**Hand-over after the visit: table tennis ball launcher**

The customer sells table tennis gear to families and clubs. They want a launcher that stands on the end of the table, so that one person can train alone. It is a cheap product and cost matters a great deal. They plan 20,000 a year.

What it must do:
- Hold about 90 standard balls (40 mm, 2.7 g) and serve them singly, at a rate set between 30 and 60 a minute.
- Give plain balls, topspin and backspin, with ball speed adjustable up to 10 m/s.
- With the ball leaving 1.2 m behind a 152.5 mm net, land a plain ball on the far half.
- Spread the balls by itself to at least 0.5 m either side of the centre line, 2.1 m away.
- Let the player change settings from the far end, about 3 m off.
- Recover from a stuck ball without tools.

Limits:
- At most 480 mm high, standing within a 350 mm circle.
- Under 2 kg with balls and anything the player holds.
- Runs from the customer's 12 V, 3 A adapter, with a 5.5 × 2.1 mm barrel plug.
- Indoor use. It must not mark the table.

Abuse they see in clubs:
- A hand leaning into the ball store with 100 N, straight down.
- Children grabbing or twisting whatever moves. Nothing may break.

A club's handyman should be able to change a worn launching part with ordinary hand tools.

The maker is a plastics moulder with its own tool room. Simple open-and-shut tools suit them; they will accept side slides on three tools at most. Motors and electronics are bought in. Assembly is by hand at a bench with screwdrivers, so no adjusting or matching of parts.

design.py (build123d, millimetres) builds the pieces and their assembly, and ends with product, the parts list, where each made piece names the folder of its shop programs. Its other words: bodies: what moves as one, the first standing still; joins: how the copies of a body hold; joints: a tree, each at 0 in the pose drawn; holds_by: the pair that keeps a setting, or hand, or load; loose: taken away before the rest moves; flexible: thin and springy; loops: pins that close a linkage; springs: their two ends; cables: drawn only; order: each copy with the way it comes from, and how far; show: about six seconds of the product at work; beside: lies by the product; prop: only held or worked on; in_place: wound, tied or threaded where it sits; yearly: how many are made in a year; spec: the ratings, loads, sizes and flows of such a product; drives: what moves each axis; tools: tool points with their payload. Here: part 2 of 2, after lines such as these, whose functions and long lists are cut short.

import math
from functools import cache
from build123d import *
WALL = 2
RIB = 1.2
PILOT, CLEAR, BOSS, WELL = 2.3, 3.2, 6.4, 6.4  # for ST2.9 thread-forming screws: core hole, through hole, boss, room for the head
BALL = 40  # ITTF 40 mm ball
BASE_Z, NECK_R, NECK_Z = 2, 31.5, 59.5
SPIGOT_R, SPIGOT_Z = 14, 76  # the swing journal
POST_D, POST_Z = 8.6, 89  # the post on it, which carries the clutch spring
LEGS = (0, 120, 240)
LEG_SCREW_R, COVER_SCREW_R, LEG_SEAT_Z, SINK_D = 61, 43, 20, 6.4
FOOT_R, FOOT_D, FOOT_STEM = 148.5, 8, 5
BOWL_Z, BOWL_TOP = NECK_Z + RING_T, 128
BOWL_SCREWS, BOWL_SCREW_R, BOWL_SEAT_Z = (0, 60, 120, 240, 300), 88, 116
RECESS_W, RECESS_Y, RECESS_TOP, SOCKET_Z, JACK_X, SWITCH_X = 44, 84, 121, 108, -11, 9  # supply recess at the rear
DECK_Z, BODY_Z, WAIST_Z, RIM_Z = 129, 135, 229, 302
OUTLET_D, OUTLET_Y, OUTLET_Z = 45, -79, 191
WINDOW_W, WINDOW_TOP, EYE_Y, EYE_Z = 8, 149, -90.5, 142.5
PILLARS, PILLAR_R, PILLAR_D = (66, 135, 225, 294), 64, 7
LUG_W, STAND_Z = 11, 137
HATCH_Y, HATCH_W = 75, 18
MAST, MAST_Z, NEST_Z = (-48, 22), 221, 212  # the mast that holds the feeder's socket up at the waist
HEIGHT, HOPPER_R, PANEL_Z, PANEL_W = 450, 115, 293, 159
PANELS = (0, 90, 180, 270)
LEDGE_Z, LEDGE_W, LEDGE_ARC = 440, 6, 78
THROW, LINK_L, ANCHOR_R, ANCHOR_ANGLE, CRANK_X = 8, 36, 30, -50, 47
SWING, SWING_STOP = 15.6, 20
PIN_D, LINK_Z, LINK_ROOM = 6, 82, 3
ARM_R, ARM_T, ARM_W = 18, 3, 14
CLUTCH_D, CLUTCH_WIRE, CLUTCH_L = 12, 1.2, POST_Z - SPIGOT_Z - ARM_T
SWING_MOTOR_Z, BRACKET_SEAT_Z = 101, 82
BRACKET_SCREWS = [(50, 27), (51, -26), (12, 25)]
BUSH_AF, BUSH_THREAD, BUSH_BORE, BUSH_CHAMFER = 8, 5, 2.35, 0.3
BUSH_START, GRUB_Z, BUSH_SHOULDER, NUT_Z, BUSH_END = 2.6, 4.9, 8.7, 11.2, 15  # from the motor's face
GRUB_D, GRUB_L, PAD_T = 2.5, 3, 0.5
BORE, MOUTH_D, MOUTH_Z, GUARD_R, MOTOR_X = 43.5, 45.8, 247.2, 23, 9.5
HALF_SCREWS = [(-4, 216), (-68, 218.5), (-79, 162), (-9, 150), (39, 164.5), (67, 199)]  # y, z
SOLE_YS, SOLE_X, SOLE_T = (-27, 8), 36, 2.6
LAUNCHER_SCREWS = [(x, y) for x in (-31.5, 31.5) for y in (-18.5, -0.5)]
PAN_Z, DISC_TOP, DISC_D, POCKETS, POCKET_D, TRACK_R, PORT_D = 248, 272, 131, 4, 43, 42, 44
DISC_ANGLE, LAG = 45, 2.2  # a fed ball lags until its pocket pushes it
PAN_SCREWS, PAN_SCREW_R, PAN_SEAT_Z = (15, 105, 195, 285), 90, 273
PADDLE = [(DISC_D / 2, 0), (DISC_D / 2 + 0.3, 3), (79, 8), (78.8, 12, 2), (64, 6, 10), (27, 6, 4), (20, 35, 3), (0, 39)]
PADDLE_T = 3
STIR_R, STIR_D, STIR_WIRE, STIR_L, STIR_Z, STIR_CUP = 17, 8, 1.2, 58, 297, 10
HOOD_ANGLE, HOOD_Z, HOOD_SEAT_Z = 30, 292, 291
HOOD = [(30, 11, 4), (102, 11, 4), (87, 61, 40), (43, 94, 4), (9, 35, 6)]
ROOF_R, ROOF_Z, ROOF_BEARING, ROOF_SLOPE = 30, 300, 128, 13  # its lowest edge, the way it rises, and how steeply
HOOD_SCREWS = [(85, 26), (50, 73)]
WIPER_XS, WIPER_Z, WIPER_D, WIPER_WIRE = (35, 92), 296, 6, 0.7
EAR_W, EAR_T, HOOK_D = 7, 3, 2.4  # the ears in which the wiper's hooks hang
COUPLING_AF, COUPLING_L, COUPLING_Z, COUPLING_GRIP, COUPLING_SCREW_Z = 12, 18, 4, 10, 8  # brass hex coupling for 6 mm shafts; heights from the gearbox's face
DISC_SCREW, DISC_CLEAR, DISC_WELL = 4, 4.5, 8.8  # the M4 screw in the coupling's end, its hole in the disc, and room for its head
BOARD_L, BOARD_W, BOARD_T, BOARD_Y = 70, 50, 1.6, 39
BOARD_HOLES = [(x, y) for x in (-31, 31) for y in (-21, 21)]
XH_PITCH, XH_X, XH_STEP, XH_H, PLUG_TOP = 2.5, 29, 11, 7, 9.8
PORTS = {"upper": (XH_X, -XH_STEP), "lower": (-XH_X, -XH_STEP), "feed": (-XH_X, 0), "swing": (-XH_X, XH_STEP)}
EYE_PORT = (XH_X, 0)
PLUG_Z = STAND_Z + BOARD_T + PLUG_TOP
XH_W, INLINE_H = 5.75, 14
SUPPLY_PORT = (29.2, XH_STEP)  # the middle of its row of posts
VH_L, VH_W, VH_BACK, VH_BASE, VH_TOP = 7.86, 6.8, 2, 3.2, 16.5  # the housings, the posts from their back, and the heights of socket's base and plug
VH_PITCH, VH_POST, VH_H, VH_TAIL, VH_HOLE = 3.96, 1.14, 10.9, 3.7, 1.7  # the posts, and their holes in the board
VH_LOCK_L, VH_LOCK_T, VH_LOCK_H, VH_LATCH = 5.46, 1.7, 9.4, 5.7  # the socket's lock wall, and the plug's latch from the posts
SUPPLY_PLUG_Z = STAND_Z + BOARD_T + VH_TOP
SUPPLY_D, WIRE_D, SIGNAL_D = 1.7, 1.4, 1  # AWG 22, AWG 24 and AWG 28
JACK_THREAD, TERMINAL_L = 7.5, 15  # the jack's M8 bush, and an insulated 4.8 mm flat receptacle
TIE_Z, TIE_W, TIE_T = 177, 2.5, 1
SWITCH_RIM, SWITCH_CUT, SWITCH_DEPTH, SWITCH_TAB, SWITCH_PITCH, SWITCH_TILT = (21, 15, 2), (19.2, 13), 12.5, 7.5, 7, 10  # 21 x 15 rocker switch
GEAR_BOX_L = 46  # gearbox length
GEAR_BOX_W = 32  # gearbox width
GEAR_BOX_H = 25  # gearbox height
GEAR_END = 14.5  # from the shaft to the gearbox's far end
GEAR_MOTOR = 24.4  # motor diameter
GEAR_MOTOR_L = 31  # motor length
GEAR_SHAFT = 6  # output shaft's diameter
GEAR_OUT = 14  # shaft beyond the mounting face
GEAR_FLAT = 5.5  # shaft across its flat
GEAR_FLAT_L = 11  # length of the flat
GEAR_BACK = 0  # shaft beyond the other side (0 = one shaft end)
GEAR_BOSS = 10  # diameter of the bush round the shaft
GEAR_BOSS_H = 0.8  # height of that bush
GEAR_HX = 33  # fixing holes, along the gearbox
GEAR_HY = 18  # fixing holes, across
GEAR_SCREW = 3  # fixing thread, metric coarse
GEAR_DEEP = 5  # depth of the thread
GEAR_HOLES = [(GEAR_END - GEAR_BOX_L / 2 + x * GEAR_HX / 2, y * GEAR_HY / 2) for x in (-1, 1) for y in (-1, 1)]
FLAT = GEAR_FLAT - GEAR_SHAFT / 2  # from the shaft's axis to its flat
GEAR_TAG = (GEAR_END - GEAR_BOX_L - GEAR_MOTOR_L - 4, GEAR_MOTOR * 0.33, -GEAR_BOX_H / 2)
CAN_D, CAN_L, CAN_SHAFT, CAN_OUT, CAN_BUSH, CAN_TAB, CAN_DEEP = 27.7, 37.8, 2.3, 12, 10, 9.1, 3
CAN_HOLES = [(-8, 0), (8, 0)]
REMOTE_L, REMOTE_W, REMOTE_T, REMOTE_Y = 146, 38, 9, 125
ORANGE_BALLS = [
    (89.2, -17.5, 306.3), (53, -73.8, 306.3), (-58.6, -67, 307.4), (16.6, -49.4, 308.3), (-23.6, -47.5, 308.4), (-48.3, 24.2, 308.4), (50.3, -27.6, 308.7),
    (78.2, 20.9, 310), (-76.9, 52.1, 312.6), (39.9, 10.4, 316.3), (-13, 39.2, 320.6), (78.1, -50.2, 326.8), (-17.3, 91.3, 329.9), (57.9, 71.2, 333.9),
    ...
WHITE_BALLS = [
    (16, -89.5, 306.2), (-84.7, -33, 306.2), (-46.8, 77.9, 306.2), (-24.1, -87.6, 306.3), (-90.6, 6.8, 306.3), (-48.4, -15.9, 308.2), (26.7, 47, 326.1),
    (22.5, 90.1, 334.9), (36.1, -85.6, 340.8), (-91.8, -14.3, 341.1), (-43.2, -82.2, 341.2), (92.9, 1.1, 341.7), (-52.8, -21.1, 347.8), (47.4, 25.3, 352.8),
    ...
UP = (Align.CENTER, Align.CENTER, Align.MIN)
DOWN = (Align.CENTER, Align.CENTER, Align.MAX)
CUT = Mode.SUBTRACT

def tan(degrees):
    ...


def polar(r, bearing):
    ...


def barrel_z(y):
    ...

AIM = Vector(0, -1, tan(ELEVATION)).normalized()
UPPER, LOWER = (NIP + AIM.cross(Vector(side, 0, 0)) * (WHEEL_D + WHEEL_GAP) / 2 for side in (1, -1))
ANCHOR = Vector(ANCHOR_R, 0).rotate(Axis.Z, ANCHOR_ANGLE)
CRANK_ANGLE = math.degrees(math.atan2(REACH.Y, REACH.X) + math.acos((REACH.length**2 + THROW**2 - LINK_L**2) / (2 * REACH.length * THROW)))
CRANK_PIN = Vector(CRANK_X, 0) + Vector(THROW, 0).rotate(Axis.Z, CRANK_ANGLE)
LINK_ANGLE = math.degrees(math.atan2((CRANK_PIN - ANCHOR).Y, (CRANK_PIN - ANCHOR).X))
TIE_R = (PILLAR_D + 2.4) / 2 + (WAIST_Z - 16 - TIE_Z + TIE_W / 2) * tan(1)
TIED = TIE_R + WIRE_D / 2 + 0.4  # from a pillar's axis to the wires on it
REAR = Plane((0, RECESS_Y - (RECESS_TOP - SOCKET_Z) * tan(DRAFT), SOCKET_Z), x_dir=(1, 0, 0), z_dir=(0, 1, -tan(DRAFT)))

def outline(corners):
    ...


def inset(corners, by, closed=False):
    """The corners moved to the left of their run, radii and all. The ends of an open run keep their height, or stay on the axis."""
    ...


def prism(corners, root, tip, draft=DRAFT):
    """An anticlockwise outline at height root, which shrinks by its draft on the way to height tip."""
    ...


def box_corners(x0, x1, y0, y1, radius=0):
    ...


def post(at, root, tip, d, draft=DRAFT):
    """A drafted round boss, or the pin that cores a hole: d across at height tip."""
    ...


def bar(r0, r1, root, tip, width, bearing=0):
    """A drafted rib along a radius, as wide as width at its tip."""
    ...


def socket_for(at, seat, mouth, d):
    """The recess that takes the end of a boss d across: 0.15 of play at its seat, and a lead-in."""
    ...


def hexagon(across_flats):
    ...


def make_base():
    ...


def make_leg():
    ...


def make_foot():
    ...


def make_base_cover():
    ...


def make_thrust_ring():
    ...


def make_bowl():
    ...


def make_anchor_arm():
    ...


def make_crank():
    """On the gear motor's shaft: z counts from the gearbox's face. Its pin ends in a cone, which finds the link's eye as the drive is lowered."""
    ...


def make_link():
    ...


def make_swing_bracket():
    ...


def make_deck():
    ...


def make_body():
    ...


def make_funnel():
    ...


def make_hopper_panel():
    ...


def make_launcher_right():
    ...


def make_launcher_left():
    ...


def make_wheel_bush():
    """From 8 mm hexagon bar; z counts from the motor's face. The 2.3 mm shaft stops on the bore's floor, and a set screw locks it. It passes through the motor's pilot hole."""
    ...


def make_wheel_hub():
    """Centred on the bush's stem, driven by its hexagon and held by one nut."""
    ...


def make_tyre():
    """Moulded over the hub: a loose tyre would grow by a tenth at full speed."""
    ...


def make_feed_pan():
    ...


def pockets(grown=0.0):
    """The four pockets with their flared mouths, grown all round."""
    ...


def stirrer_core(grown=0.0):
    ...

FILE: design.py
def make_feed_disc():
    under, cup, bearings = DISC_TOP - WALL, polar(STIR_R, 180 / POCKETS), range(0, 360, 360 // POCKETS)
    mouth, top = under - COUPLING_GRIP, DISC_TOP + PADDLE[-1][1] + 1
    with BuildPart() as paddles:
        with BuildSketch(Plane.XZ), Locations((0, DISC_TOP)):
            add(outline([(0, 0), *PADDLE]))
        revolve(axis=Axis.Z)
        blade = prism(box_corners(-PADDLE_T / 2, PADDLE_T / 2, -DISC_D, DISC_D), under, top, 0.55)
        add(blade.rotate(Axis.Z, 45) + blade.rotate(Axis.Z, -45) + post((0, 0), under, top, DISC_WELL + 3.6), mode=Mode.INTERSECT)
    with BuildPart() as disc:
        with BuildSketch(Plane.XY.offset(under)):
            Circle(DISC_D / 2)
        extrude(amount=WALL)
        add([collar.split(Plane((0, 0, under), z_dir=(0, 0, -1))) for collar in pockets(1.7)])
        add(prism(hexagon(COUPLING_AF + 4), under, mouth))
        add([bar(7, TRACK_R - POCKET_D / 2, under, mouth + 1, RIB, a) for a in bearings])
        add(pockets(), mode=CUT)
        add(paddles.part)
        add(post(cup, DISC_TOP, STIR_Z + STIR_CUP, STIR_D + 3))  # cup in which the stirring spring is set in epoxy
        add([post(cup, STIR_Z + STIR_CUP + 5, STIR_Z, STIR_D + 0.15), stirrer_core()], mode=CUT)
        add(prism(hexagon(COUPLING_AF - 0.08), mouth, under, 0), mode=CUT)  # pushed on the coupling, whose hexagon carries the torque
        add(prism(hexagon(COUPLING_AF + 0.9), mouth, mouth + 1, 30), mode=CUT)
        add(post((0, 0), top, DISC_TOP, DISC_WELL), mode=CUT)  # well for the screw that holds the disc down
        with Locations((0, 0, DISC_TOP)):
            Hole(DISC_CLEAR / 2)
    return disc.part


def hood(depth=0.0):
    rise = Vector(*polar(1, ROOF_BEARING))
    walls = prism(inset(HOOD, depth, True), HOOD_Z, ROOF_Z + 20, 2)
    return walls.split(Plane(rise * ROOF_R + Vector(0, 0, ROOF_Z - depth), z_dir=rise * tan(ROOF_SLOPE) - Vector(0, 0, 1)))


def make_port_cover():
    top = ROOF_Z + 20
    with BuildPart() as cover:
        add(hood())
        fillet(cover.faces().sort_by(Axis.Z)[-1].edges(), 2)
        with BuildSketch(Plane.XY.offset(WIPER_Z - EAR_T / 2)):
            for x in WIPER_XS:
                SlotCenterPoint((x, HOOD[0][1] / 2), (x, 0), EAR_W)
                with Locations((x, HOOD[0][1])):
                    Rectangle(EAR_W, 3)
                with Locations((x, 0)):
                    Circle(HOOK_D / 2, mode=CUT)
        extrude(amount=EAR_T)
        add(hood(WALL), mode=CUT)
        for at in HOOD_SCREWS:
            add(post(at, top, HOOD_SEAT_Z - 1.5, WELL + 3) & hood(1).fuse(post(at, HOOD_Z, HOOD_SEAT_Z - 2, 14, 0)))
            add([post(at, top, HOOD_SEAT_Z + WALL, WELL), socket_for(at, HOOD_SEAT_Z, HOOD_SEAT_Z - 1.5, BOSS)], mode=CUT)
        with Locations((0, 0, HOOD_Z)), Locations(*HOOD_SCREWS):
            Hole(CLEAR / 2)
    return cover.part


def coil(d, wire, length):
    with BuildPart() as spring:
        with BuildSketch():
            Circle(d / 2)
            Circle(d / 2 - wire, mode=CUT)
        extrude(amount=length)
    return spring.part


WIPER_L = WIPER_XS[1] - WIPER_XS[0] - HOOK_D + 2 * WIPER_WIRE  # over its two hooks


def make_wiper_spring():
    return coil(WIPER_D, WIPER_WIRE, WIPER_L)


def make_stirring_spring():
    return coil(STIR_D, STIR_WIRE, STIR_L)


def make_clutch_spring():
    return coil(CLUTCH_D, CLUTCH_WIRE, CLUTCH_L)


def make_control_board():
    with BuildPart() as board:
        with BuildSketch():
            RectangleRounded(BOARD_L, BOARD_W, 2)
            with Locations(*BOARD_HOLES):
                Circle(CLEAR / 2, mode=CUT)
            with Locations(SUPPLY_PORT), GridLocations(0, VH_PITCH, 1, 2):
                Circle(VH_HOLE / 2, mode=CUT)
        extrude(amount=BOARD_T)
    return board.part


@cache
def make_screw(d, length, head_d, head_h, point):
    """A cross-recessed pan head screw; point is the length of its tip."""
    with BuildPart() as screw:
        with BuildSketch(Plane.XZ):
            tip = max(d / 2 - point * 0.5, d / 10)
            add(outline([(0, -length), (tip, -length), (d / 2, point - length), (d / 2, 0), (head_d / 2, 0), (head_d / 2, head_h, head_h * 0.55), (0, head_h)]))
        revolve(axis=Axis.Z)
        with BuildSketch(Plane.XY.offset(head_h)):
            Rectangle(d, d / 4)
            Rectangle(d / 4, d)
        extrude(amount=-head_h * 0.6, mode=CUT)
    return screw.part


def make_tapping_screw(d, length):
    return make_screw(d, length, round(1.9 * d, 1), round(0.83 * d, 1), 0.8 * d)


def make_washer_screw(d, length, washer_d):
    """A tapping screw whose head is formed with its washer."""
    with BuildPart() as screw:
        Cylinder(washer_d / 2, 0.8, align=UP)
        add(make_tapping_screw(d, length))
    return screw.part


def make_set_screw(d, length):
    with BuildPart() as screw:
        Cylinder(d / 2, length, align=DOWN)
        chamfer(screw.edges().group_by(Axis.Z)[0], 0.12 * d)
        with BuildSketch():
            RegularPolygon(d / 4, 6, major_radius=False)
        extrude(amount=-0.39 * length, mode=CUT)
    return screw.part


def make_nut(d, across_flats, height):
    with BuildPart() as nut:
        with BuildSketch():
            RegularPolygon(across_flats / 2, 6, major_radius=False)
            Circle(d / 2, mode=CUT)
        extrude(amount=height)
    return nut.part


def make_feed_coupling():
    """z counts from the gearbox's face; the shaft's end stops on the bore's floor."""
    with BuildPart() as coupling:
        add(prism(hexagon(COUPLING_AF), COUPLING_Z, COUPLING_Z + COUPLING_L, 0))
        with Locations((0, 0, GEAR_OUT)):
            Cylinder(GEAR_SHAFT / 2 + 0.02, GEAR_OUT, align=DOWN, mode=CUT)
            Cylinder(DISC_SCREW / 2, COUPLING_L, align=UP, mode=CUT)
        with BuildSketch(Plane.YZ):
            with Locations((0, COUPLING_SCREW_Z)):
                Circle(2)
        extrude(amount=COUPLING_AF / 2, mode=CUT)
    return coupling.part


def make_gear_gearbox():
    mid = GEAR_END - GEAR_BOX_L / 2
    with BuildPart() as gearbox:
        with Locations((mid, 0, -GEAR_BOX_H / 2)):
            Box(GEAR_BOX_L, GEAR_BOX_W, GEAR_BOX_H)
        fillet(gearbox.edges().filter_by(Axis.Z), 3)
        with BuildSketch(Plane.XY.offset(-2)):
            with Locations((mid, 0)):
                RectangleRounded(GEAR_BOX_L, GEAR_BOX_W, 3)
                RectangleRounded(GEAR_BOX_L - 0.8, GEAR_BOX_W - 0.8, 2.6, mode=Mode.SUBTRACT)
        extrude(amount=-0.4, mode=Mode.SUBTRACT)  # the joint under the cover plate
        with Locations((0, 0, GEAR_BOSS_H / 2)):
            Cylinder(GEAR_BOSS / 2, GEAR_BOSS_H)
        with Locations((0, 0, -GEAR_BOX_H / 2)):
            Cylinder(GEAR_SHAFT / 2 + 0.05, 2 * GEAR_BOX_H, mode=Mode.SUBTRACT)
        with Locations(*[(mid + x * GEAR_HX / 2, y * GEAR_HY / 2, -GEAR_DEEP / 2) for x in (-1, 1) for y in (-1, 1)]):
            Cylinder(GEAR_SCREW / 2, GEAR_DEEP, mode=Mode.SUBTRACT)
    return gearbox.part


def make_gear_motor():
    back = GEAR_END - GEAR_BOX_L - GEAR_MOTOR_L
    with BuildPart() as motor:
        with Locations(Location((back + GEAR_MOTOR_L / 2, 0, -GEAR_BOX_H / 2), (0, 90, 0))):
            Cylinder(GEAR_MOTOR / 2, GEAR_MOTOR_L)
        fillet(motor.faces().sort_by(Axis.X)[0].edges(), 1.5)
        with Locations(Location((back - 1.2, 0, -GEAR_BOX_H / 2), (0, 90, 0))):
            Cylinder(GEAR_MOTOR * 0.2, 2.4)  # the rear bearing
    return motor.part


def make_gear_tags():
    back = GEAR_END - GEAR_BOX_L - GEAR_MOTOR_L
    with BuildPart() as tags:
        with Locations((back - 4, GEAR_MOTOR * 0.33, -GEAR_BOX_H / 2), (back - 4, -GEAR_MOTOR * 0.33, -GEAR_BOX_H / 2)):
            Box(8, 0.5, 2.8)
            Cylinder(0.6, 3, rotation=(90, 0, 0), mode=Mode.SUBTRACT)
    return tags.part


def make_gear_shaft():
    with BuildPart() as shaft:
        with Locations((0, 0, (GEAR_OUT - GEAR_BOX_H - GEAR_BACK) / 2)):
            Cylinder(GEAR_SHAFT / 2, GEAR_OUT + GEAR_BOX_H + GEAR_BACK)
        chamfer(shaft.edges().filter_by(GeomType.CIRCLE), 0.4)
        with Locations((GEAR_FLAT, 0, GEAR_OUT - GEAR_FLAT_L / 2)):
            Box(GEAR_SHAFT, GEAR_SHAFT, GEAR_FLAT_L, mode=Mode.SUBTRACT)
        if GEAR_BACK:
            with Locations((GEAR_FLAT, 0, GEAR_FLAT_L / 2 - GEAR_BOX_H - GEAR_BACK)):
                Box(GEAR_SHAFT, GEAR_SHAFT, GEAR_FLAT_L, mode=Mode.SUBTRACT)
    return shaft.part


def make_launch_motor():
    with BuildPart() as motor:
        Cylinder(CAN_D / 2, CAN_L - 5.5, align=DOWN)
        fillet(motor.edges().sort_by(Axis.Z)[-1], 0.9)
        Cylinder(CAN_D / 2 - 0.5, CAN_L, align=DOWN)
        Cylinder(CAN_BUSH / 2, 2, align=UP)
        Cylinder(CAN_SHAFT / 2 + 0.02, 6, mode=CUT)
        with Locations((0, 0, -CAN_L)):
            Cylinder(CAN_BUSH / 2, 2.5, align=DOWN)
            with Locations((-CAN_TAB, 0), (CAN_TAB, 0)):
                Box(0.4, 2.8, 5, align=DOWN)
        with Locations(*CAN_HOLES):
            Cylinder(1.25, CAN_DEEP, align=DOWN, mode=CUT)
    return motor.part


def make_launch_shaft():
    with BuildPart() as shaft:
        with Locations((0, 0, CAN_OUT)):
            Cylinder(CAN_SHAFT / 2, CAN_OUT + 2.9, align=DOWN)
        chamfer(shaft.edges().group_by(Axis.Z)[-1], 0.2)
    return shaft.part


def make_jack():
    """Goes in from behind with its wires on, and takes its nut outside; z = 0 is the wall's outer face."""
    with BuildPart() as jack:
        with Locations((0, 0, -WALL)):
            Cylinder(5.5, 2, align=DOWN)
            Cylinder(4, JACK_THREAD, align=UP)
        Cylinder(4, 9, align=DOWN)
        with Locations((0, 0, JACK_THREAD - WALL)):
            Cylinder(2.85, 9.5, align=DOWN, mode=CUT)
        with Locations((0, 0, JACK_THREAD - WALL - 10)):
            Cylinder(1, 8.5, align=UP)
        with Locations((-2.5, 0, -9), (2.5, 0, -9)):
            Box(0.5, 2, 4, align=DOWN)
    return jack.part


def make_terminal():
    """Its mouth is at z = 0."""
    with BuildPart() as terminal:
        Box(3.4, 7, TERMINAL_L, align=DOWN)
        Box(0.76, 4.8, SWITCH_TAB, align=DOWN, mode=CUT)
        with Locations((0, 0, -TERMINAL_L)):
            Cylinder(1, 4, align=UP, mode=CUT)
    return terminal.part


def make_switch():
    (cut_l, cut_w), (rim_l, rim_w, rim_t) = SWITCH_CUT, SWITCH_RIM
    end = cut_l / 2 - 0.2
    with BuildPart() as switch:
        with BuildSketch():
            RectangleRounded(rim_l, rim_w, 1)
        extrude(amount=rim_t)
        chamfer(switch.edges().group_by(Axis.Z)[-1], 0.5)
        Box(cut_l - 0.3, cut_w - 0.3, SWITCH_DEPTH, align=DOWN)
        with BuildSketch(Plane.XZ):  # snap wedges, sprung out behind the wall
            Polygon((end, -WALL - 0.02), (end + 0.8, -WALL - 0.1), (end, -8), align=None)
            mirror(about=Plane.YZ)
        extrude(amount=2.9, both=True)
        with Locations((0, 0, -4.6)):
            Box(cut_l - 2.3, cut_w - 1.7, 8, align=UP, mode=CUT)
        with Locations((0, 0, rim_t / 2)):
            Cylinder(0.65, cut_w - 0.8, rotation=(90, 0, 0), mode=CUT)
        with Locations((0, 0, -SWITCH_DEPTH), (SWITCH_PITCH, 0, -SWITCH_DEPTH)):
            Box(0.8, 4.8, SWITCH_TAB, align=DOWN)
    return switch.part


def make_rocker():
    """Drawn switched off."""
    r = SWITCH_CUT[0] / 2 - 1.3
    with BuildPart() as level:
        with BuildSketch(Plane.XZ):
            Circle(r)
            Polygon((0, 1.3), (-r, 1.3 + r * tan(SWITCH_TILT)), (-r, -2), (r, -2), (r, 1.3 + r * tan(SWITCH_TILT)), align=None, mode=Mode.INTERSECT)
        extrude(amount=SWITCH_CUT[1] / 2 - 1, both=True)
        Cylinder(0.6, SWITCH_CUT[1] - 0.9, rotation=(90, 0, 0))
    with BuildPart() as rocker:
        with Locations(Location((0, 0, SWITCH_RIM[2] / 2), (0, -SWITCH_TILT, 0))):
            add(level.part)
    return rocker.part


def make_cable_tie():
    """Drawn closed round a pillar and the two wires on its inner side."""
    with BuildSketch() as bundle:
        Circle(TIE_R)
        with Locations((-TIED, 0)):
            SlotOverall(2 * WIRE_D + 0.2, WIRE_D + 0.1, rotation=90)
        make_hull()
    with BuildPart() as tie:
        extrude(offset(bundle.sketch, TIE_T, mode=Mode.PRIVATE) - bundle.sketch, amount=TIE_W / 2, both=True)
        with Locations((0, TIE_R + 2.2, 0)):
            Box(5, 3.6, 4.7)
    return tie.part


def make_receiver():
    """Shielded 38 kHz infrared receiver: its lens looks along +z, its legs are bent back."""
    with BuildPart() as eye:
        Box(6.4, 7.4, 4.5, align=DOWN)
        with Locations((0, 0, -1.2)):
            Sphere(2.2)
        with BuildSketch():  # the shield's crossed straps
            Rectangle(8, 0.6, rotation=45)
            Rectangle(8, 0.6, rotation=-45)
        extrude(amount=1.1)
        with Locations((0, -2.5, -4.5)), GridLocations(2.54, 0, 3, 1):
            Box(0.5, 0.5, 3.5, align=DOWN)
    return eye.part


def make_socket(pins, height=XH_H):
    """The taller one is crimped on wires."""
    length = XH_PITCH * pins + 2.4
    with BuildPart() as socket:
        Box(XH_W, length, height, align=UP)
        with Locations((0, 0, height - XH_H + 1.5)):
            Box(4.2, length - 1.5, XH_H, align=UP, mode=CUT)
        with Locations((-2.5, 0, height - XH_H + 3)):
            Box(1.5, 1.6, XH_H, align=UP, mode=CUT)  # key slot
    return socket.part


def make_plug(pins):
    length = XH_PITCH * pins + 0.9
    with BuildPart() as plug:
        with Locations((0, 0, 1.5)):
            Box(4.24, length + 0.04, PLUG_TOP - 1.5, align=UP)
        with Locations((-2.3, 0, 3.2)):
            Box(0.9, 1.4, 5, align=UP)  # key
        with Locations((0, 0, PLUG_TOP)):
            Box(5, length + 1.4, 1, align=DOWN)
            with GridLocations(0, XH_PITCH, 1, pins):
                Cylinder(0.9, 3, align=DOWN, mode=CUT)
    return plug.part


def make_supply_socket():
    """JST B2P-VH: two square posts, and a lock wall that lets the plug on one way round only."""
    with BuildPart() as socket:
        with Locations((VH_W / 2 - VH_BACK, 0, 0)):
            Box(VH_W, VH_L, VH_BASE, align=UP)
        with Locations((0, 0, -VH_TAIL)), GridLocations(0, VH_PITCH, 1, 2):
            Box(VH_POST, VH_POST, VH_TAIL + VH_H, align=UP)
        levels = socket.edges().group_by(Axis.Z)
        chamfer(levels[0] + levels[-1], 0.3)
        with Locations((-VH_BACK - VH_LOCK_T / 2, 0, 0)):
            Box(VH_LOCK_T, VH_LOCK_L, VH_LOCK_H, align=UP)
        chamfer(socket.edges().filter_by_position(Axis.Z, VH_LOCK_H, VH_LOCK_H).filter_by(Axis.Y), 0.5)
    return socket.part


def make_supply_plug():
    """JST VHR-2N, as it sits on its socket."""
    with BuildPart() as plug:
        with Locations((VH_W / 2 - VH_BACK + 0.1, 0, VH_BASE)):
            Box(VH_W - 0.2, VH_L, VH_TOP - VH_BASE, align=UP)
        with Locations((0, 0, VH_BASE)), GridLocations(0, VH_PITCH, 1, 2):
            Box(VH_POST - 0.04, VH_POST - 0.04, VH_H - VH_BASE + 0.5, align=UP, mode=CUT)
        chamfer([e for mouth in plug.faces().sort_by(Axis.Z)[0].inner_wires() for e in mouth.edges()], 0.5)
        with Locations((-VH_LATCH / 2, 0, VH_H + 1)):
            Box(VH_LATCH, VH_LOCK_L, 1.5, align=UP)
        with Locations((0.6 - VH_LATCH, 0, VH_TOP)):
            Box(1.2, VH_LOCK_L, VH_TOP - VH_LOCK_H + 3, align=DOWN)  # latch
        with Locations((0, 0, VH_TOP)), GridLocations(0, VH_PITCH, 1, 2):
            Cylinder(1.1, 3, align=DOWN, mode=CUT)
    return plug.part


def make_remote():
    with BuildPart() as remote:
        with BuildSketch():
            RectangleRounded(REMOTE_L, REMOTE_W, 3)
        extrude(amount=REMOTE_T - 0.6)
        with BuildSketch(Plane.XY.offset(REMOTE_T - 0.6)):
            with Locations(*[(x, y) for x in (-59, -12, 5) for y in (-9, 9)], (-3.5, 0)):
                Circle(4.2)
            with Locations((-35, 0)):
                Circle(15.5)
                Circle(7.5, mode=CUT)
                Circle(6.5)
            with Locations((-67, -14)):  # its lamp
                Circle(1)
        extrude(amount=0.6)
    return remote.part


def make_ball():
    with BuildPart() as ball:
        Sphere(BALL / 2)
        Sphere(BALL / 2 - 0.5, mode=CUT)
    return ball.part


def down(at, z):
    return Pos(at[0], at[1], z)


def up(at, z):
    return Pos(at[0], at[1], z) * Rot(180, 0, 0)


def shaft_plane(centre, side):
    """A launch motor's face: its shaft points at the middle."""
    return Plane((side * MOTOR_X, centre.Y, centre.Z), x_dir=(0, 1, 0), z_dir=(-side, 0, 0)).location


SWING_MOTOR, FEED_MOTOR = up((CRANK_X, 0), SWING_MOTOR_Z), Pos(0, 0, PAN_Z)
CRANK = SWING_MOTOR * Rot(0, 0, 180 - CRANK_ANGLE)
DISC, COVER = Rot(0, 0, DISC_ANGLE), Rot(0, 0, HOOD_ANGLE)
INLINE = down(MAST, NEST_Z)
TERMINALS = [Pos(x, 0, -SWITCH_DEPTH - 0.5) for x in (0, SWITCH_PITCH)]
LAUNCH = [shaft_plane(UPPER, 1), shaft_plane(LOWER, -1)]
BOARD = Pos(0, BOARD_Y, STAND_Z)
JACK, SWITCH = (REAR.location * Pos(x, 0, 0) for x in (JACK_X, SWITCH_X))
ROCKER = SWITCH * Pos(0, 0, SWITCH_RIM[2] / 2)
SERVED = Vector(0, OUTLET_Y + 4, barrel_z(OUTLET_Y + 4)) - AIM.cross(Vector(1, 0, 0)) * (BORE - BALL) / 2

if __name__ == "__main__":
    screw, long_screw, m3, m25 = make_tapping_screw(2.9, 9.5), make_tapping_screw(2.9, 13), make_screw(3, 6, 5.6, 2.4, 0.4), make_screw(2.5, 5, 5, 2.1, 0.3)
    leg, foot, panel, ball, terminal = make_leg(), make_foot(), make_hopper_panel(), make_ball(), make_terminal()
    gearbox, gear_can, gear_tags, gear_shaft = make_gear_gearbox(), make_gear_motor(), make_gear_tags(), make_gear_shaft()
    motor, shaft, grub, nut = make_launch_motor(), make_launch_shaft(), make_set_screw(GRUB_D, GRUB_L), make_nut(BUSH_THREAD, 8, 2.5)
    bush, hub, tyre, socket, plug, tie = make_wheel_bush(), make_wheel_hub(), make_tyre(), make_socket(2), make_plug(2), make_cable_tie()
    assembly = Compound(children=[
        Pos() * make_base(),  # Base-1
        *[Rot(0, 0, a) * leg for a in LEGS],  # Leg
        *[down(polar(FOOT_R, a), 0) * foot for a in LEGS],  # Foot
        *[up(polar(LEG_SCREW_R, a), LEG_SEAT_Z - WALL) * screw for a in LEGS],  # Leg screw
        Pos() * make_base_cover(),  # Base cover-1
        *[up(polar(COVER_SCREW_R, a), LEG_SEAT_Z - 2 * WALL) * long_screw for a in LEGS],  # Base cover screw
        Pos(0, 0, NECK_Z) * make_thrust_ring(),  # Thrust ring-1
        Pos(0, 0, SPIGOT_Z) * Rot(0, 0, ANCHOR_ANGLE) * make_anchor_arm(),  # Anchor arm-1
        Pos(0, 0, SPIGOT_Z + ARM_T) * make_clutch_spring(),  # Clutch spring-1
        Pos(0, 0, POST_Z) * make_washer_screw(4.2, 13, CLUTCH_D),  # Centre screw-1
        Pos() * make_bowl(),  # Bowl-1
        JACK * make_jack(),  # Power jack-1
        JACK * make_nut(8, 13, 4),  # Jack nut-1
        SWITCH * make_switch(),  # Power switch-1
        SWITCH * make_rocker(),  # Switch rocker-1
        *[SWITCH * place * terminal for place in TERMINALS],  # Switch terminal
        Pos() * make_swing_bracket(),  # Swing bracket-1
        *[down(at, BRACKET_SEAT_Z + WALL) * screw for at in BRACKET_SCREWS],  # Bracket screw
        SWING_MOTOR * gearbox,  # Swing gearbox-1
        SWING_MOTOR * gear_can,  # Swing motor-1
        SWING_MOTOR * gear_tags,  # Swing motor tags-1
        CRANK * gear_shaft,  # Swing shaft-1
        *[SWING_MOTOR * down(at, WALL) * m3 for at in GEAR_HOLES],  # Swing motor screw
        CRANK * make_crank(),  # Crank-1
        Pos(ANCHOR.X, ANCHOR.Y, LINK_Z + 0.2) * Rot(0, 0, LINK_ANGLE) * make_link(),  # Link-1
        Pos(ANCHOR.X, ANCHOR.Y, LINK_Z + LINK_ROOM) * make_washer_screw(2.9, 9.5, 9),  # Link screw-1
        Pos() * make_deck(),  # Deck-1
        *[up(polar(BOWL_SCREW_R, a), BOWL_SEAT_Z - WALL) * screw for a in BOWL_SCREWS],  # Bowl screw
        BOARD * make_control_board(),  # Control board-1
        *[BOARD * down(at, BOARD_T) * screw for at in BOARD_HOLES],  # Board screw
        *[BOARD * down(at, BOARD_T) * socket for at in PORTS.values()],  # Socket
        *[BOARD * down(at, BOARD_T) * plug for at in PORTS.values()],  # Plug
        BOARD * down(SUPPLY_PORT, BOARD_T) * make_supply_socket(),  # Supply socket-1
        BOARD * down(SUPPLY_PORT, BOARD_T) * make_supply_plug(),  # Supply plug-1
        BOARD * down(EYE_PORT, BOARD_T) * make_socket(3),  # Receiver socket-1
        BOARD * down(EYE_PORT, BOARD_T) * make_plug(3),  # Receiver plug-1
        INLINE * make_socket(2, INLINE_H),  # Feeder socket-1
        INLINE * Pos(0, 0, INLINE_H - XH_H) * plug,  # Feeder plug-1
        Pos(0, EYE_Y, EYE_Z) * Rot(90, 0, 0) * make_receiver(),  # Infrared receiver-1
        Pos() * make_launcher_right(),  # Launcher right-1
        Pos() * make_launcher_left(),  # Launcher left-1
        *[Plane.YZ.location * down(at, WALL) * screw for at in HALF_SCREWS],  # Launcher screw
        *[down(at, STAND_Z + SOLE_T) * screw for at in LAUNCHER_SCREWS],  # Sole screw
        *[place * motor for place in LAUNCH],  # Launch motor
        *[place * shaft for place in LAUNCH],  # Launch shaft
        *[place * down(at, WALL + PAD_T) * m25 for place in LAUNCH for at in CAN_HOLES],  # Launch motor screw
        *[place * Rot(0, 0, 90) * bush for place in LAUNCH],  # Wheel bush
        *[place * Pos(CAN_SHAFT / 2 + GRUB_L, 0, GRUB_Z) * Rot(0, 90, 0) * grub for place in LAUNCH],  # Bush screw
        *[place * Pos(0, 0, NUT_Z) * nut for place in LAUNCH],  # Wheel nut
        *[place * Pos(0, 0, MOTOR_X) * hub for place in LAUNCH],  # Wheel hub
        *[place * Pos(0, 0, MOTOR_X) * tyre for place in LAUNCH],  # Tyre
        *[down(polar(PILLAR_R, a), TIE_Z) * Rot(0, turn, 0) * tie for a, turn in ((PILLARS[0], 0), (PILLARS[-1], 180))],  # Cable tie
        Pos() * make_body(),  # Body-1
        Pos() * make_funnel(),  # Funnel-1
        *[down(polar(PILLAR_R, a), WAIST_Z + WALL) * long_screw for a in PILLARS],  # Pillar screw
        Pos() * make_feed_pan(),  # Feed pan-1
        *[down(polar(PAN_SCREW_R, a), PAN_SEAT_Z + WALL) * screw for a in PAN_SCREWS],  # Pan screw
        FEED_MOTOR * gearbox,  # Feed gearbox-1
        FEED_MOTOR * gear_can,  # Feed motor-1
        FEED_MOTOR * gear_tags,  # Feed motor tags-1
        FEED_MOTOR * DISC * gear_shaft,  # Feed shaft-1
        *[FEED_MOTOR * down(at, WALL) * m3 for at in GEAR_HOLES],  # Feed motor screw
        FEED_MOTOR * DISC * make_feed_coupling(),  # Feed coupling-1
        FEED_MOTOR * DISC * Pos(FLAT + 4, 0, COUPLING_SCREW_Z) * Rot(0, 90, 0) * make_set_screw(4, 4),  # Coupling screw-1
        DISC * make_feed_disc(),  # Feed disc-1
        DISC * Pos(0, 0, DISC_TOP) * make_screw(DISC_SCREW, 8, 8, 3.1, 0.5),  # Disc screw-1
        DISC * down(polar(STIR_R, 180 / POCKETS), STIR_Z) * make_stirring_spring(),  # Stirring spring-1
        COVER * make_port_cover(),  # Port cover-1
        *[COVER * down(at, HOOD_SEAT_Z + WALL) * screw for at in HOOD_SCREWS],  # Port cover screw
        COVER * Pos((sum(WIPER_XS) - WIPER_L) / 2, 0, WIPER_Z) * Rot(0, 90, 0) * make_wiper_spring(),  # Wiper spring-1
        *[Rot(0, 0, a) * panel for a in PANELS],  # Hopper panel
        *[Pos(at) * ball for at in ORANGE_BALLS],  # Orange ball

        *[Pos(at) * ball for at in WHITE_BALLS],  # White ball
        *[down(polar(TRACK_R, DISC_ANGLE - LAG + a), PAN_Z + WALL + BALL / 2) * ball for a in range(0, 360, 360 // POCKETS)],  # Fed ball
        Pos(SERVED) * ball,  # Served ball-1
        Pos(0, REMOTE_Y, 0) * make_remote(),  # Remote-1
    ])


def copies(name, count, first=1):
    return [f"{name}-{k}" for k in range(first, first + count)]


def made(name, material, finish, **more):
    return {name: {"folder": name.lower().replace(" ", "_"), "material": material, "finish": finish, **more}}


def tapped(holes, d, pitch, depth):
    return [thread(False, d, pitch, (x, y, 0), (x, y, -depth)) for x, y in holes]


def thread(male, d, pitch, start, end):
    """A negative pitch cuts its own thread."""
    return {"male": male, "d": d, "pitch": pitch, "from": list(start), "to": list(end)}


def washer_screw(d, pitch, length, washer_d, grams):
    return {"bought": f"washer-head tapping screw ST{d} x {length}, washer {washer_d}, cross recess", "material": "steel", "finish": "zinc steel", "grams": grams,
            "threads": [thread(True, d, -pitch, (0, 0, 0), (0, 0, -length))]}


def gear_motor(name):
    return [f"{name} gearbox-1", f"{name} motor-1", f"{name} motor tags-1"]


def gear_motor_pieces(name, rating):
    unit = f"worm gear motor 12 V {rating}, 46 x 32, shaft 6 mm"
    return {f"{name} gearbox": {"bought": unit, "material": "zinc alloy", "finish": "zinc alloy", "grams": 95, "threads": tapped(GEAR_HOLES, GEAR_SCREW, 0.5, GEAR_DEEP)},
            f"{name} motor": {"bought": unit, "material": "nickel steel", "finish": "nickel", "grams": 52},
            f"{name} motor tags": {"bought": unit, "material": "brass", "finish": "brass", "grams": 0.22},
            f"{name} shaft": {"bought": unit, "material": "steel", "finish": "steel", "grams": 8.6}}


def put(names, way=(0, 0, 1), travel=30):
    return {"put": [names] if isinstance(names, str) else names, "from": list(way), "travel": travel}


def drop(name, x, y, z):
    """A ball falls straight in, or rolls out under the ledge if it lies by the wall."""
    if z > LEDGE_Z or math.hypot(x, y) < HOPPER_R - WALL - LEDGE_W - BALL / 2:
        return put(name, travel=HEIGHT + BALL - z)
    return {"put": [name], "path": [[0, 0, max(LEDGE_Z - 22 - z, 0.5)], [-0.068 * x, -0.068 * y, 8], [0, 0, 60]]}


def wheel_steps(half, k, side):
    """Motor k gets its bush on the bench and goes on its launcher half from outside; its screws, its wheel and the nut follow from inside."""
    inside = (-side, 0, 0)
    motor = {"group": f"motor {k}", "steps": [{"put": [f"Launch motor-{k}", f"Launch shaft-{k}"]}, put(f"Wheel bush-{k}", inside, 15), put(f"Bush screw-{k}", (0, 1, 0), 10)]}
    wheel = {"group": f"wheel {k}", "steps": [{"put": [f"Wheel hub-{k}"]}, put(f"Tyre-{k}", inside, 20)]}  # the tyre is moulded in place
    steps = [{"put": [f"{half}-1"]}, put(f"@motor {k}", (side, 0, 0), 45), put(copies("Launch motor screw", 2, 2 * k - 1), inside), put(f"@wheel {k}", inside), put(f"Wheel nut-{k}", inside)]
    return [motor, wheel, {"group": half.lower(), "steps": steps}]


def lead(colour, corners, d=WIRE_D):
    """A wire inside the head, through corners that are rounded at four diameters."""
    points = [Vector(c) for c in corners]
    ways = [(b - a).normalized() for a, b in zip(points, points[1:])]
    marks = [(points[0], ways[0])]
    for p, a, b in zip(points[1:], ways, ways[1:]):
        back = 4 * d * tan(a.get_angle(b) / 2)
        marks += [(p - a * back, a), (p + b * back, b)]
    return {"d": d, "finish": f"{colour} rubber", "through": [["head", list(p), list(way)] for p, way in [*marks, (points[-1], ways[-1])]]}


def from_plug(port, side, rise, pitch=XH_PITCH, plug_z=PLUG_Z):
    """A wire's first run, up out of its plug: side -1 is pin 1, side 1 the last pin."""
    x, y = port[0], BOARD_Y + port[1] + side * pitch / 2
    return [(x, y, plug_z - 1), (x, y, plug_z + rise)]


def through_deck(port, side, z, pitch=XH_PITCH, plug_z=PLUG_Z):
    """From a rear plug over the board's edge, and down the deck's opening to height z."""
    start = from_plug(port, side, 9 - side * pitch / 2, pitch, plug_z)
    (x, _, top), y = start[1], HATCH_Y - 2 - side * pitch / 2
    return [*start, (x, y, top), (x, y, z)]


def motor_leads(side):
    """One pole of all four motors. The launch motors' wires are tied to a pillar; the feeder's run to the socket on the mast, and on from there in a loop, so that it lifts clear before it is unplugged."""
    colour, tab_x, (tag_x, tag_y, tag_z) = "red" if side < 0 else "black", MOTOR_X + CAN_L + 2.7, GEAR_TAG
    upper_y, lower_y, swing_z = UPPER.Y + side * CAN_TAB, LOWER.Y - side * CAN_TAB, SWING_MOTOR_Z - tag_z
    (px, py), pair = polar(PILLAR_R, PILLARS[0]), side * (WIRE_D + 0.1) / 2
    right, left, (mast_x, mast_y) = (px - TIED, py + pair), (TIED - px, py - pair), (MAST[0], MAST[1] + side * XH_PITCH / 2)
    plug_z, loop_z = NEST_Z + INLINE_H - XH_H + PLUG_TOP, STAND_Z + 10 - 2 * side
    upper, lower, feed = (from_plug(PORTS[name], side, rise + 2 * side) for name, rise in (("upper", 14), ("lower", 40), ("feed", 42)))
    return [
        lead(colour, [*upper, (*right, upper[1][2]), (*right, 188), (tab_x, upper_y, 207), (tab_x, upper_y, UPPER.Z - 1.4)]),
        lead(colour, [*lower, (*left, lower[1][2]), (*left, 156 + side), (-tab_x, lower_y, 156 + side), (-tab_x, lower_y, LOWER.Z + 1.4)]),
        lead(colour, [*feed, (mast_x + 13, mast_y, NEST_Z - 6.5), (mast_x, mast_y, NEST_Z - 6.5), (mast_x, mast_y, NEST_Z)]),
        lead(colour, [(mast_x, mast_y, plug_z - 1), (mast_x, mast_y, plug_z + 7), (mast_x - 12, mast_y, plug_z + 7), (mast_x - 12, mast_y, loop_z), (tag_x, side * tag_y, loop_z), (tag_x, side * tag_y, PAN_Z + tag_z - 1.4)]),
        lead(colour, [*through_deck(PORTS["swing"], side, swing_z + 2 + 2 * side), (2 * side - 36, side * tag_y, swing_z), (CRANK_X + tag_x - 4, side * tag_y, swing_z)]),
    ]


def supply_leads():
    """Jack to switch, switch to board, and board back to the jack's sleeve: one harness, soldered and crimped beforehand."""
    pin, sleeve = ((JACK * Pos(x, 0, -13)).position for x in (2.5, -2.5))
    on, off = ((SWITCH * place * Pos(0, 0, 1 - TERMINAL_L)).position for place in TERMINALS)
    return [
        lead("red", [pin, (pin.X, 47, SOCKET_Z), (on.X, 47, SOCKET_Z), on], SUPPLY_D),
        lead("red", [*through_deck(SUPPLY_PORT, -1, SOCKET_Z, VH_PITCH, SUPPLY_PLUG_Z), (XH_X + 1, 47, SOCKET_Z), (off.X, 47, SOCKET_Z), off], SUPPLY_D),
        lead("black", [*through_deck(SUPPLY_PORT, 1, SOCKET_Z + 8, VH_PITCH, SUPPLY_PLUG_Z), (XH_X, 42, SOCKET_Z + 8), (sleeve.X, 42, SOCKET_Z), sleeve], SUPPLY_D),
    ]


def receiver_lead(k, colour):
    """From pin k (-1, 0, 1) of the receiver's plug down to the deck, and along it to the receiver's leg."""
    start, x, z = from_plug(EYE_PORT, 2 * k, 7), BOARD_L / 2 + 3.5, DECK_Z + WALL + 2.1 - 1.3 * k
    (_, y, top), leg = start[1], (-2.54 * k, EYE_Y + 7.2)
    return lead(colour, [*start, (x, y, top), (x, y, z), (x, -60, z), (18, leg[1], z), (*leg, z), (*leg, EYE_Z - 2.75)], SIGNAL_D)


BLACK, RED, WHITE, ORANGE = "#26272b plastic", "#d22c3c plastic", "white plastic", "#ffb43c plastic"
CAN = "small brushed DC motor 385, 12 V, 9500 rpm"
SCREWS = {"Leg screw": 3, "Bracket screw": 3, "Bowl screw": 5, "Board screw": 4, "Launcher screw": 6, "Sole screw": 4, "Pan screw": 4, "Port cover screw": 2}
BELOW = (0, 0, -1)
HEAP = {f"{colour} ball-{k}": at for colour, centres in (("Orange", ORANGE_BALLS), ("White", WHITE_BALLS)) for k, at in enumerate(centres, 1)}
HEAD = [
    "Bowl-1", "Power jack-1", "Jack nut-1", "Power switch-1", "Swing bracket-1", *gear_motor("Swing"), "Deck-1", "Control board-1", "Receiver socket-1", "Receiver plug-1", "Infrared receiver-1",
    "Supply socket-1", "Supply plug-1", "Feeder socket-1", "Feeder plug-1", *copies("Switch terminal", 2),
    "Launcher right-1", "Launcher left-1", "Body-1", "Funnel-1", "Feed pan-1", *gear_motor("Feed"), "Port cover-1", "Wiper spring-1",
    *copies("Socket", 4), *copies("Plug", 4), *copies("Launch motor", 2), *copies("Hopper panel", 4), *copies("Pillar screw", 4),
    *copies("Swing motor screw", 4), *copies("Feed motor screw", 4), *copies("Launch motor screw", 4), *copies("Cable tie", 2),
    *[copy for name, count in SCREWS.items() if name != "Leg screw" for copy in copies(name, count)],
]

product = {
    "name": "Table tennis ball launcher",
    "yearly": 20000,
    "pieces": {
        **made("Base", "ABS", BLACK), **made("Leg", "ABS", BLACK), **made("Base cover", "ABS", BLACK), **made("Foot", "rubber NR", "black rubber"),
        **made("Thrust ring", "acetal (POM)", WHITE), **made("Anchor arm", "acetal (POM)", WHITE), **made("Crank", "acetal (POM)", WHITE), **made("Link", "PA6", WHITE),
        **made("Bowl", "ABS", RED), **made("Swing bracket", "ABS", BLACK), **made("Deck", "ABS", RED), **made("Body", "ABS", BLACK), **made("Funnel", "ABS", BLACK),
        **made("Launcher right", "ABS", BLACK), **made("Launcher left", "ABS", BLACK),
        **made("Wheel bush", "brass C360", "brass", threads=[thread(True, BUSH_THREAD, 0.8, (0, 0, NUT_Z - 1), (0, 0, BUSH_END)), thread(False, GRUB_D, 0.45, (0, -BUSH_AF / 2, GRUB_Z), (0, BUSH_AF / 2, GRUB_Z))]),
        **made("Wheel hub", "ABS", WHITE), **made("Tyre", "TPE", "grey rubber"),
        **made("Feed pan", "ABS", BLACK), **made("Feed disc", "PA6", BLACK), **made("Port cover", "ABS", BLACK), **made("Hopper panel", "PP", RED),
        **made("Wiper spring", "stainless steel 304", "stainless steel"), **made("Stirring spring", "stainless steel 304", "stainless steel"),
        **made("Clutch spring", "spring steel", "steel"), **made("Control board", "FR4", "green"),
        **{name: {"bought": "TAPPING 2.9x9.5"} for name in SCREWS},
        "Base cover screw": {"bought": "TAPPING 2.9x13"}, "Pillar screw": {"bought": "TAPPING 2.9x13"}, "Centre screw": washer_screw(4.2, 1.4, 13, CLUTCH_D, 2.6), "Link screw": washer_screw(2.9, 1.1, 9.5, 9, 0.9),
        # The motors' screws, the disc's screw, the set screws and the wheel nuts are bought with a nylon locking patch
        "Swing motor screw": {"bought": "ISO7045 M3x6"}, "Feed motor screw": {"bought": "ISO7045 M3x6"}, "Launch motor screw": {"bought": "ISO7045 M2.5x5"},
        "Bush screw": {"bought": "ISO4026 M2.5x3"}, "Wheel nut": {"bought": "ISO4035 M5"}, "Coupling screw": {"bought": "ISO4026 M4x4"}, "Disc screw": {"bought": "ISO7045 M4x8"},
        "Feed coupling": {"bought": "brass hex coupling for gear motors, 12 across flats x 18, bore 6 mm, tapped M4", "material": "brass", "finish": "brass", "grams": 15,
                          "threads": [thread(False, 4, 0.7, (COUPLING_AF / 2, 0, COUPLING_SCREW_Z), (GEAR_SHAFT / 2, 0, COUPLING_SCREW_Z)),
                                      thread(False, DISC_SCREW, 0.7, (0, 0, COUPLING_Z + COUPLING_L), (0, 0, GEAR_OUT))]},
        "Cable tie": {"bought": "cable tie 2.5 x 100, nylon, 80 N", "material": "pa66", "finish": WHITE, "grams": 0.3, "flexible": True},
        **gear_motor_pieces("Swing", "10 rpm, 1 N m"), **gear_motor_pieces("Feed", "30 rpm, 0.5 N m"),
        "Launch motor": {"bought": CAN, "material": "steel", "finish": "zinc steel", "grams": 75.2, "threads": tapped(CAN_HOLES, 2.5, 0.45, CAN_DEEP)},
        "Launch shaft": {"bought": CAN, "material": "steel", "finish": "steel", "grams": 0.48},
        "Power jack": {"bought": "DC barrel socket 5.5 x 2.1 for rear mounting, M8 x 1, 12 V 5 A", "material": "brass", "finish": "nickel", "grams": 3,
                       "threads": [thread(True, 8, 1, (0, 0, -WALL), (0, 0, JACK_THREAD - WALL))]},
        "Jack nut": {"bought": "ISO4035 M8x1"},
        "Switch terminal": {"bought": "insulated flat crimp receptacle 4.8 x 0.8, 10 A", "material": "brass", "finish": "red plastic", "grams": 0.6},
        **{name: {"bought": "rectangular rocker switch 21 x 15, cut-out 19.2 x 13, 1-pole, 6 A", "material": "pa66", "finish": "black plastic", "grams": grams}
           for name, grams in (("Power switch", 2.8), ("Switch rocker", 0.9))},
        "Infrared receiver": {"bought": "infrared receiver VS1838B, 38 kHz, 5 V 1 mA, bought with its lead", "material": "steel", "finish": "nickel", "grams": 0.5},
        "Socket": {"bought": "JST XH board socket, 2 pins, 3 A", "material": "pa66", "finish": WHITE, "grams": 0.3},
        **{name: {"bought": "JST XH crimp plug, 2 pins, 3 A", "material": "pa66", "finish": WHITE, "grams": 0.3} for name in ("Plug", "Feeder plug")},
        "Feeder socket": {"bought": "XH wire-to-wire crimp socket, 2 pins, 3 A", "material": "pa66", "finish": WHITE, "grams": 0.6},
        "Supply socket": {"bought": "JST VH board socket B2P-VH, 2 pins, 10 A", "material": "pa66", "finish": WHITE, "grams": 0.6},
        "Supply plug": {"bought": "JST VH crimp plug VHR-2N, 2 pins, 7 A", "material": "pa66", "finish": WHITE, "grams": 1},
        "Receiver socket": {"bought": "JST XH board socket, 3 pins, 3 A", "material": "pa66", "finish": WHITE, "grams": 0.4},
        "Receiver plug": {"bought": "JST XH crimp plug, 3 pins, 3 A", "material": "pa66", "finish": WHITE, "grams": 0.4},
        "Remote": {"bought": "infrared remote control, 12 keys, with its coin cell", "material": "ABS", "finish": WHITE, "grams": 30},
        **{f"{name} ball": {"bought": "table tennis ball 40 mm", "material": "ABS", "finish": finish, "grams": 2.7, "prop": True}
           for name, finish in (("Orange", ORANGE), ("White", WHITE), ("Fed", ORANGE), ("Served", WHITE))},
    },
    "bodies": {
        "base": ["Base-1"],
        "head": [*HEAD, *HEAP],
        "rocker": ["Switch rocker-1"],
        "crank": ["Crank-1", "Swing shaft-1"],
        "link": ["Link-1"],
        "disc": ["Feed disc-1", "Disc screw-1", "Feed shaft-1", "Feed coupling-1", "Coupling screw-1", "Stirring spring-1", *copies("Fed ball", POCKETS)],
        "upper wheel": ["Launch shaft-1", "Wheel bush-1", "Bush screw-1", "Wheel hub-1", "Tyre-1", "Wheel nut-1"],
        "lower wheel": ["Launch shaft-2", "Wheel bush-2", "Bush screw-2", "Wheel hub-2", "Tyre-2", "Wheel nut-2"],
        "ball": ["Served ball-1"],
    },
    "joins": [
        *[[f"Foot-{k}", f"Leg-{k}", "press"] for k in (1, 2, 3)],
        ["Crank-1", "Swing shaft-1", "press"], ["Feed disc-1", "Feed coupling-1", "press"], ["Stirring spring-1", "Feed disc-1", "glue"],
        *[[f"Tyre-{k}", f"Wheel hub-{k}", "overmould"] for k in (1, 2)], *[[tie, "Deck-1", "tie"] for tie in copies("Cable tie", 2)],
        ["Power switch-1", "Bowl-1", "snap"], ["Infrared receiver-1", "Deck-1", "glue"], ["Feeder socket-1", "Deck-1", "press"],
        *[[terminal, "Power switch-1", "press"] for terminal in copies("Switch terminal", 2)],
        *[[socket, "Control board-1", "solder"] for socket in [*copies("Socket", 4), "Supply socket-1", "Receiver socket-1"]],
        *[[f"Plug-{k}", f"Socket-{k}", "press"] for k in range(1, 5)], *[[f"{name} plug-1", f"{name} socket-1", "press"] for name in ("Supply", "Receiver", "Feeder")],  # held by their contacts and a friction lock or latch
        *[[panel, "Funnel-1", "snap"] for panel in copies("Hopper panel", 4)],
    ],
    "joints": [
        {"name": "swing", "type": "hinge", "on": "base", "moves": "head", "at": [0, 0, BOWL_Z], "axis": [0, 0, 1], "range": [-SWING, SWING]},
        {"name": "swing crank", "type": "hinge", "on": "head", "moves": "crank", "at": [CRANK_X, 0, SWING_MOTOR_Z], "axis": [0, 0, 1]},
        {"name": "crank pin", "type": "hinge", "on": "crank", "moves": "link", "at": [CRANK_PIN.X, CRANK_PIN.Y, LINK_Z + LINK_ROOM / 2], "axis": [0, 0, 1]},
        {"name": "feed", "type": "hinge", "on": "head", "moves": "disc", "at": [0, 0, PAN_Z], "axis": [0, 0, 1]},
        {"name": "upper wheel", "type": "hinge", "on": "head", "moves": "upper wheel", "at": list(UPPER), "axis": [-1, 0, 0]},
        {"name": "lower wheel", "type": "hinge", "on": "head", "moves": "lower wheel", "at": list(LOWER), "axis": [1, 0, 0]},
        {"name": "switch", "type": "hinge", "on": "head", "moves": "rocker", "at": list(ROCKER.position), "axis": list(REAR.y_dir), "range": [0, 2 * SWITCH_TILT], "holds_by": ["Switch rocker-1", "Power switch-1"]},
        {"name": "serve", "type": "slide", "on": "head", "moves": "ball", "at": list(SERVED), "axis": list(AIM), "range": [0, 250], "loose": True},
    ],
    "loops": [{"between": ["link", "base"], "at": [ANCHOR.X, ANCHOR.Y, LINK_Z + LINK_ROOM / 2], "axis": [0, 0, 1]}],
    # The clutch slips only under overload, so the anchor arm is counted with the base
    "springs": [{"copy": "Wiper spring-1", **{end: ["head", list((COVER * Pos(x, 0, WIPER_Z)).position)] for end, x in zip(("from", "to"), WIPER_XS)}},
                {"copy": "Clutch spring-1", "from": ["base", [0, 0, SPIGOT_Z + ARM_T]], "to": ["base", [0, 0, POST_Z]]}],
    # The gear motors have no brake: their worms hold
    "drives": [
        {"joint": "swing crank", "by": ["Swing gearbox-1", "Swing shaft-1"], "rated": 1, "peak": 2, "speed": 60, "brake": True},
        {"joint": "feed", "by": ["Feed gearbox-1", "Feed shaft-1"], "rated": 0.5, "peak": 0.53, "speed": 120, "brake": True},
        {"joint": "upper wheel", "by": ["Launch motor-1", "Launch shaft-1"], "rated": 0.008, "peak": 0.02, "speed": 45000},
        {"joint": "lower wheel", "by": ["Launch motor-2", "Launch shaft-2"], "rated": 0.008, "peak": 0.02, "speed": 45000},
    ],
    "tools": [{"on": "Body-1", "at": [0, OUTLET_Y, OUTLET_Z], "payload_kg": 0.0027}, {"on": "Feed pan-1", "at": [0, 0, (PAN_Z + HEIGHT) / 2], "payload_kg": 0.245}],  # one ball at the outlet, 90 in the hopper
    # Rails: 12 V 3 A from a plug-in adapter, which is left out, through the barrel jack, the rocker switch (also the stop) and the VH plug J1 on AWG 22 wire, to a 3 A resettable fuse and the reverse-polarity transistor Q2;
    #   5 V 30 mA from the board's AMS1117, for the ATtiny1614 and the receiver. The rail gives 1 A in play, and 2.3 A with all four motors at their ratings.
    # Upper wheel: DRV8870 bridge U4, plug J2. Lower wheel: U5, plug J3. Each takes 0.25 A in play and 0.8 A at its rating, and its bridge chops at 1.85 A (0.02 N m).
    #   A stalled motor of 3.7 ohm then draws 1.1 A from the rail: 2.9 A in all with both stalled. The wheels are ramped up over a second.
    #   The controller reads each bridge's shunt during the pulse: after half a second over 0.5 A it stops the feeder and backs the ball out, and at the third try it switches off.
    # Swing: AO3400A Q1, 0.35 A resettable fuse, plug J4; the clutch keeps it from stalling.
    # Feeder: DRV8870 U3, limited to 0.33 A and backed 45 degrees at a jam, plug J5 and the socket on the mast. Each motor has a red and a black AWG 24 wire (3.5 A).
    # Infrared receiver: input PA2, plug J6, three AWG 28 wires. All of it rides on the head: only the adapter's slack lead follows the swing.
    "cables": [*supply_leads(), *motor_leads(-1), *motor_leads(1), *[receiver_lead(k, colour) for k, colour in ((-1, "red"), (0, "black"), (1, "yellow"))]],
    "beside": ["Remote-1"],
    "order": [
        {"put": ["Base-1"]}, put("Thrust ring-1"), put("Bowl-1"), put("Anchor arm-1"), put("Clutch spring-1"), put("Centre screw-1"), put("Link-1"), put("Link screw-1", travel=60),
        put("Power jack-1", -REAR.z_dir, 15), put("Jack nut-1", REAR.z_dir, 15), put(["Power switch-1", "Switch rocker-1"], REAR.z_dir), put(copies("Switch terminal", 2), -REAR.z_dir, 15),
        {"group": "swing drive", "steps": [{"put": ["Swing bracket-1"]}, put([*gear_motor("Swing"), "Swing shaft-1"]), put(copies("Swing motor screw", 4), BELOW), put("Crank-1", BELOW)]},
        put("@swing drive", travel=70), put(copies("Bracket screw", 3), travel=60),
        put("Deck-1"), put(copies("Bowl screw", 5), BELOW, 45),
        {"group": "board", "steps": [{"put": ["Control board-1"]}, put([*copies("Socket", 4), "Supply socket-1", "Receiver socket-1"])]},
        put("@board", travel=110), put(copies("Board screw", 4)), put("Infrared receiver-1"),
        *wheel_steps("Launcher right", 1, 1), *wheel_steps("Launcher left", 2, -1),
        {"group": "launcher", "steps": [{"put": ["@launcher left"]}, put("@launcher right", (1, 0, 0), 50), put(copies("Launcher screw", 6), (1, 0, 0), 45)]},
        put("@launcher", travel=120), put(copies("Sole screw", 4), travel=120), put([*copies("Plug", 4), "Supply plug-1", "Receiver plug-1"], travel=110), put("Feeder socket-1"),
        {"put": copies("Cable tie", 2), "in_place": "tied"},
        put("Body-1", travel=130), put("Funnel-1"), put(copies("Pillar screw", 4), travel=90),
        {"group": "feed drive", "steps": [{"put": [*gear_motor("Feed"), "Feed shaft-1"]}, put("Feed coupling-1"), put("Coupling screw-1", Vector(1, 0).rotate(Axis.Z, DISC_ANGLE), 10)]},
        {"group": "feeder", "steps": [
            {"put": ["Feed pan-1"]}, put("@feed drive", BELOW), put(copies("Feed motor screw", 4), travel=60), put("Feed disc-1", travel=55), put("Disc screw-1", travel=55), put("Stirring spring-1"),
            put(copies("Fed ball", POCKETS), travel=65),
            put("Port cover-1", travel=75), put(copies("Port cover screw", 2), travel=45), put("Wiper spring-1")]},
        put("Feeder plug-1", travel=90),
        put("@feeder", travel=90), put(copies("Pan screw", 4), travel=45),
        put(copies("Leg", 3), BELOW), put(copies("Leg screw", 3), BELOW), put("Base cover-1", BELOW), put(copies("Base cover screw", 3), BELOW), put(copies("Foot", 3), BELOW),
        *[put(panel, travel=170) for panel in copies("Hopper panel", 4)],
        *[drop(name, *HEAP[name]) for name in sorted(HEAP, key=lambda name: HEAP[name][2])],
        put("Served ball-1", AIM, 50), put("Remote-1", (0, 1, 0)),
    ],
    "show": [
        {"move": {"switch": 2 * SWITCH_TILT}, "seconds": 0.3},
        {"move": {"upper wheel": 1440, "lower wheel": 1080}, "seconds": 1},
        {"move": {"upper wheel": 2880, "lower wheel": 2160, "feed": 45, "swing crank": 60, "serve": 250}, "seconds": 1, "steady": True},
        {"move": {"upper wheel": 8640, "lower wheel": 6480, "feed": 360, "swing crank": 360}, "seconds": 5, "steady": True},
    ],
    # Loads: a hand that leans into the hopper, a jammed feed disc, and a head that is held or turned by hand, at 2.5 times what the clutch lets through.
    "spec": {"size": [None, None, HEIGHT], "grams": 1750, "volts": 12, "watts": 27,
             "loads": [{"on": "Feed pan-1", "newtons": 100, "way": [0, 0, -1]}, {"joint": "feed", "newton_metres": 0.53}, {"joint": "swing crank", "newton_metres": 0.56}]},
}
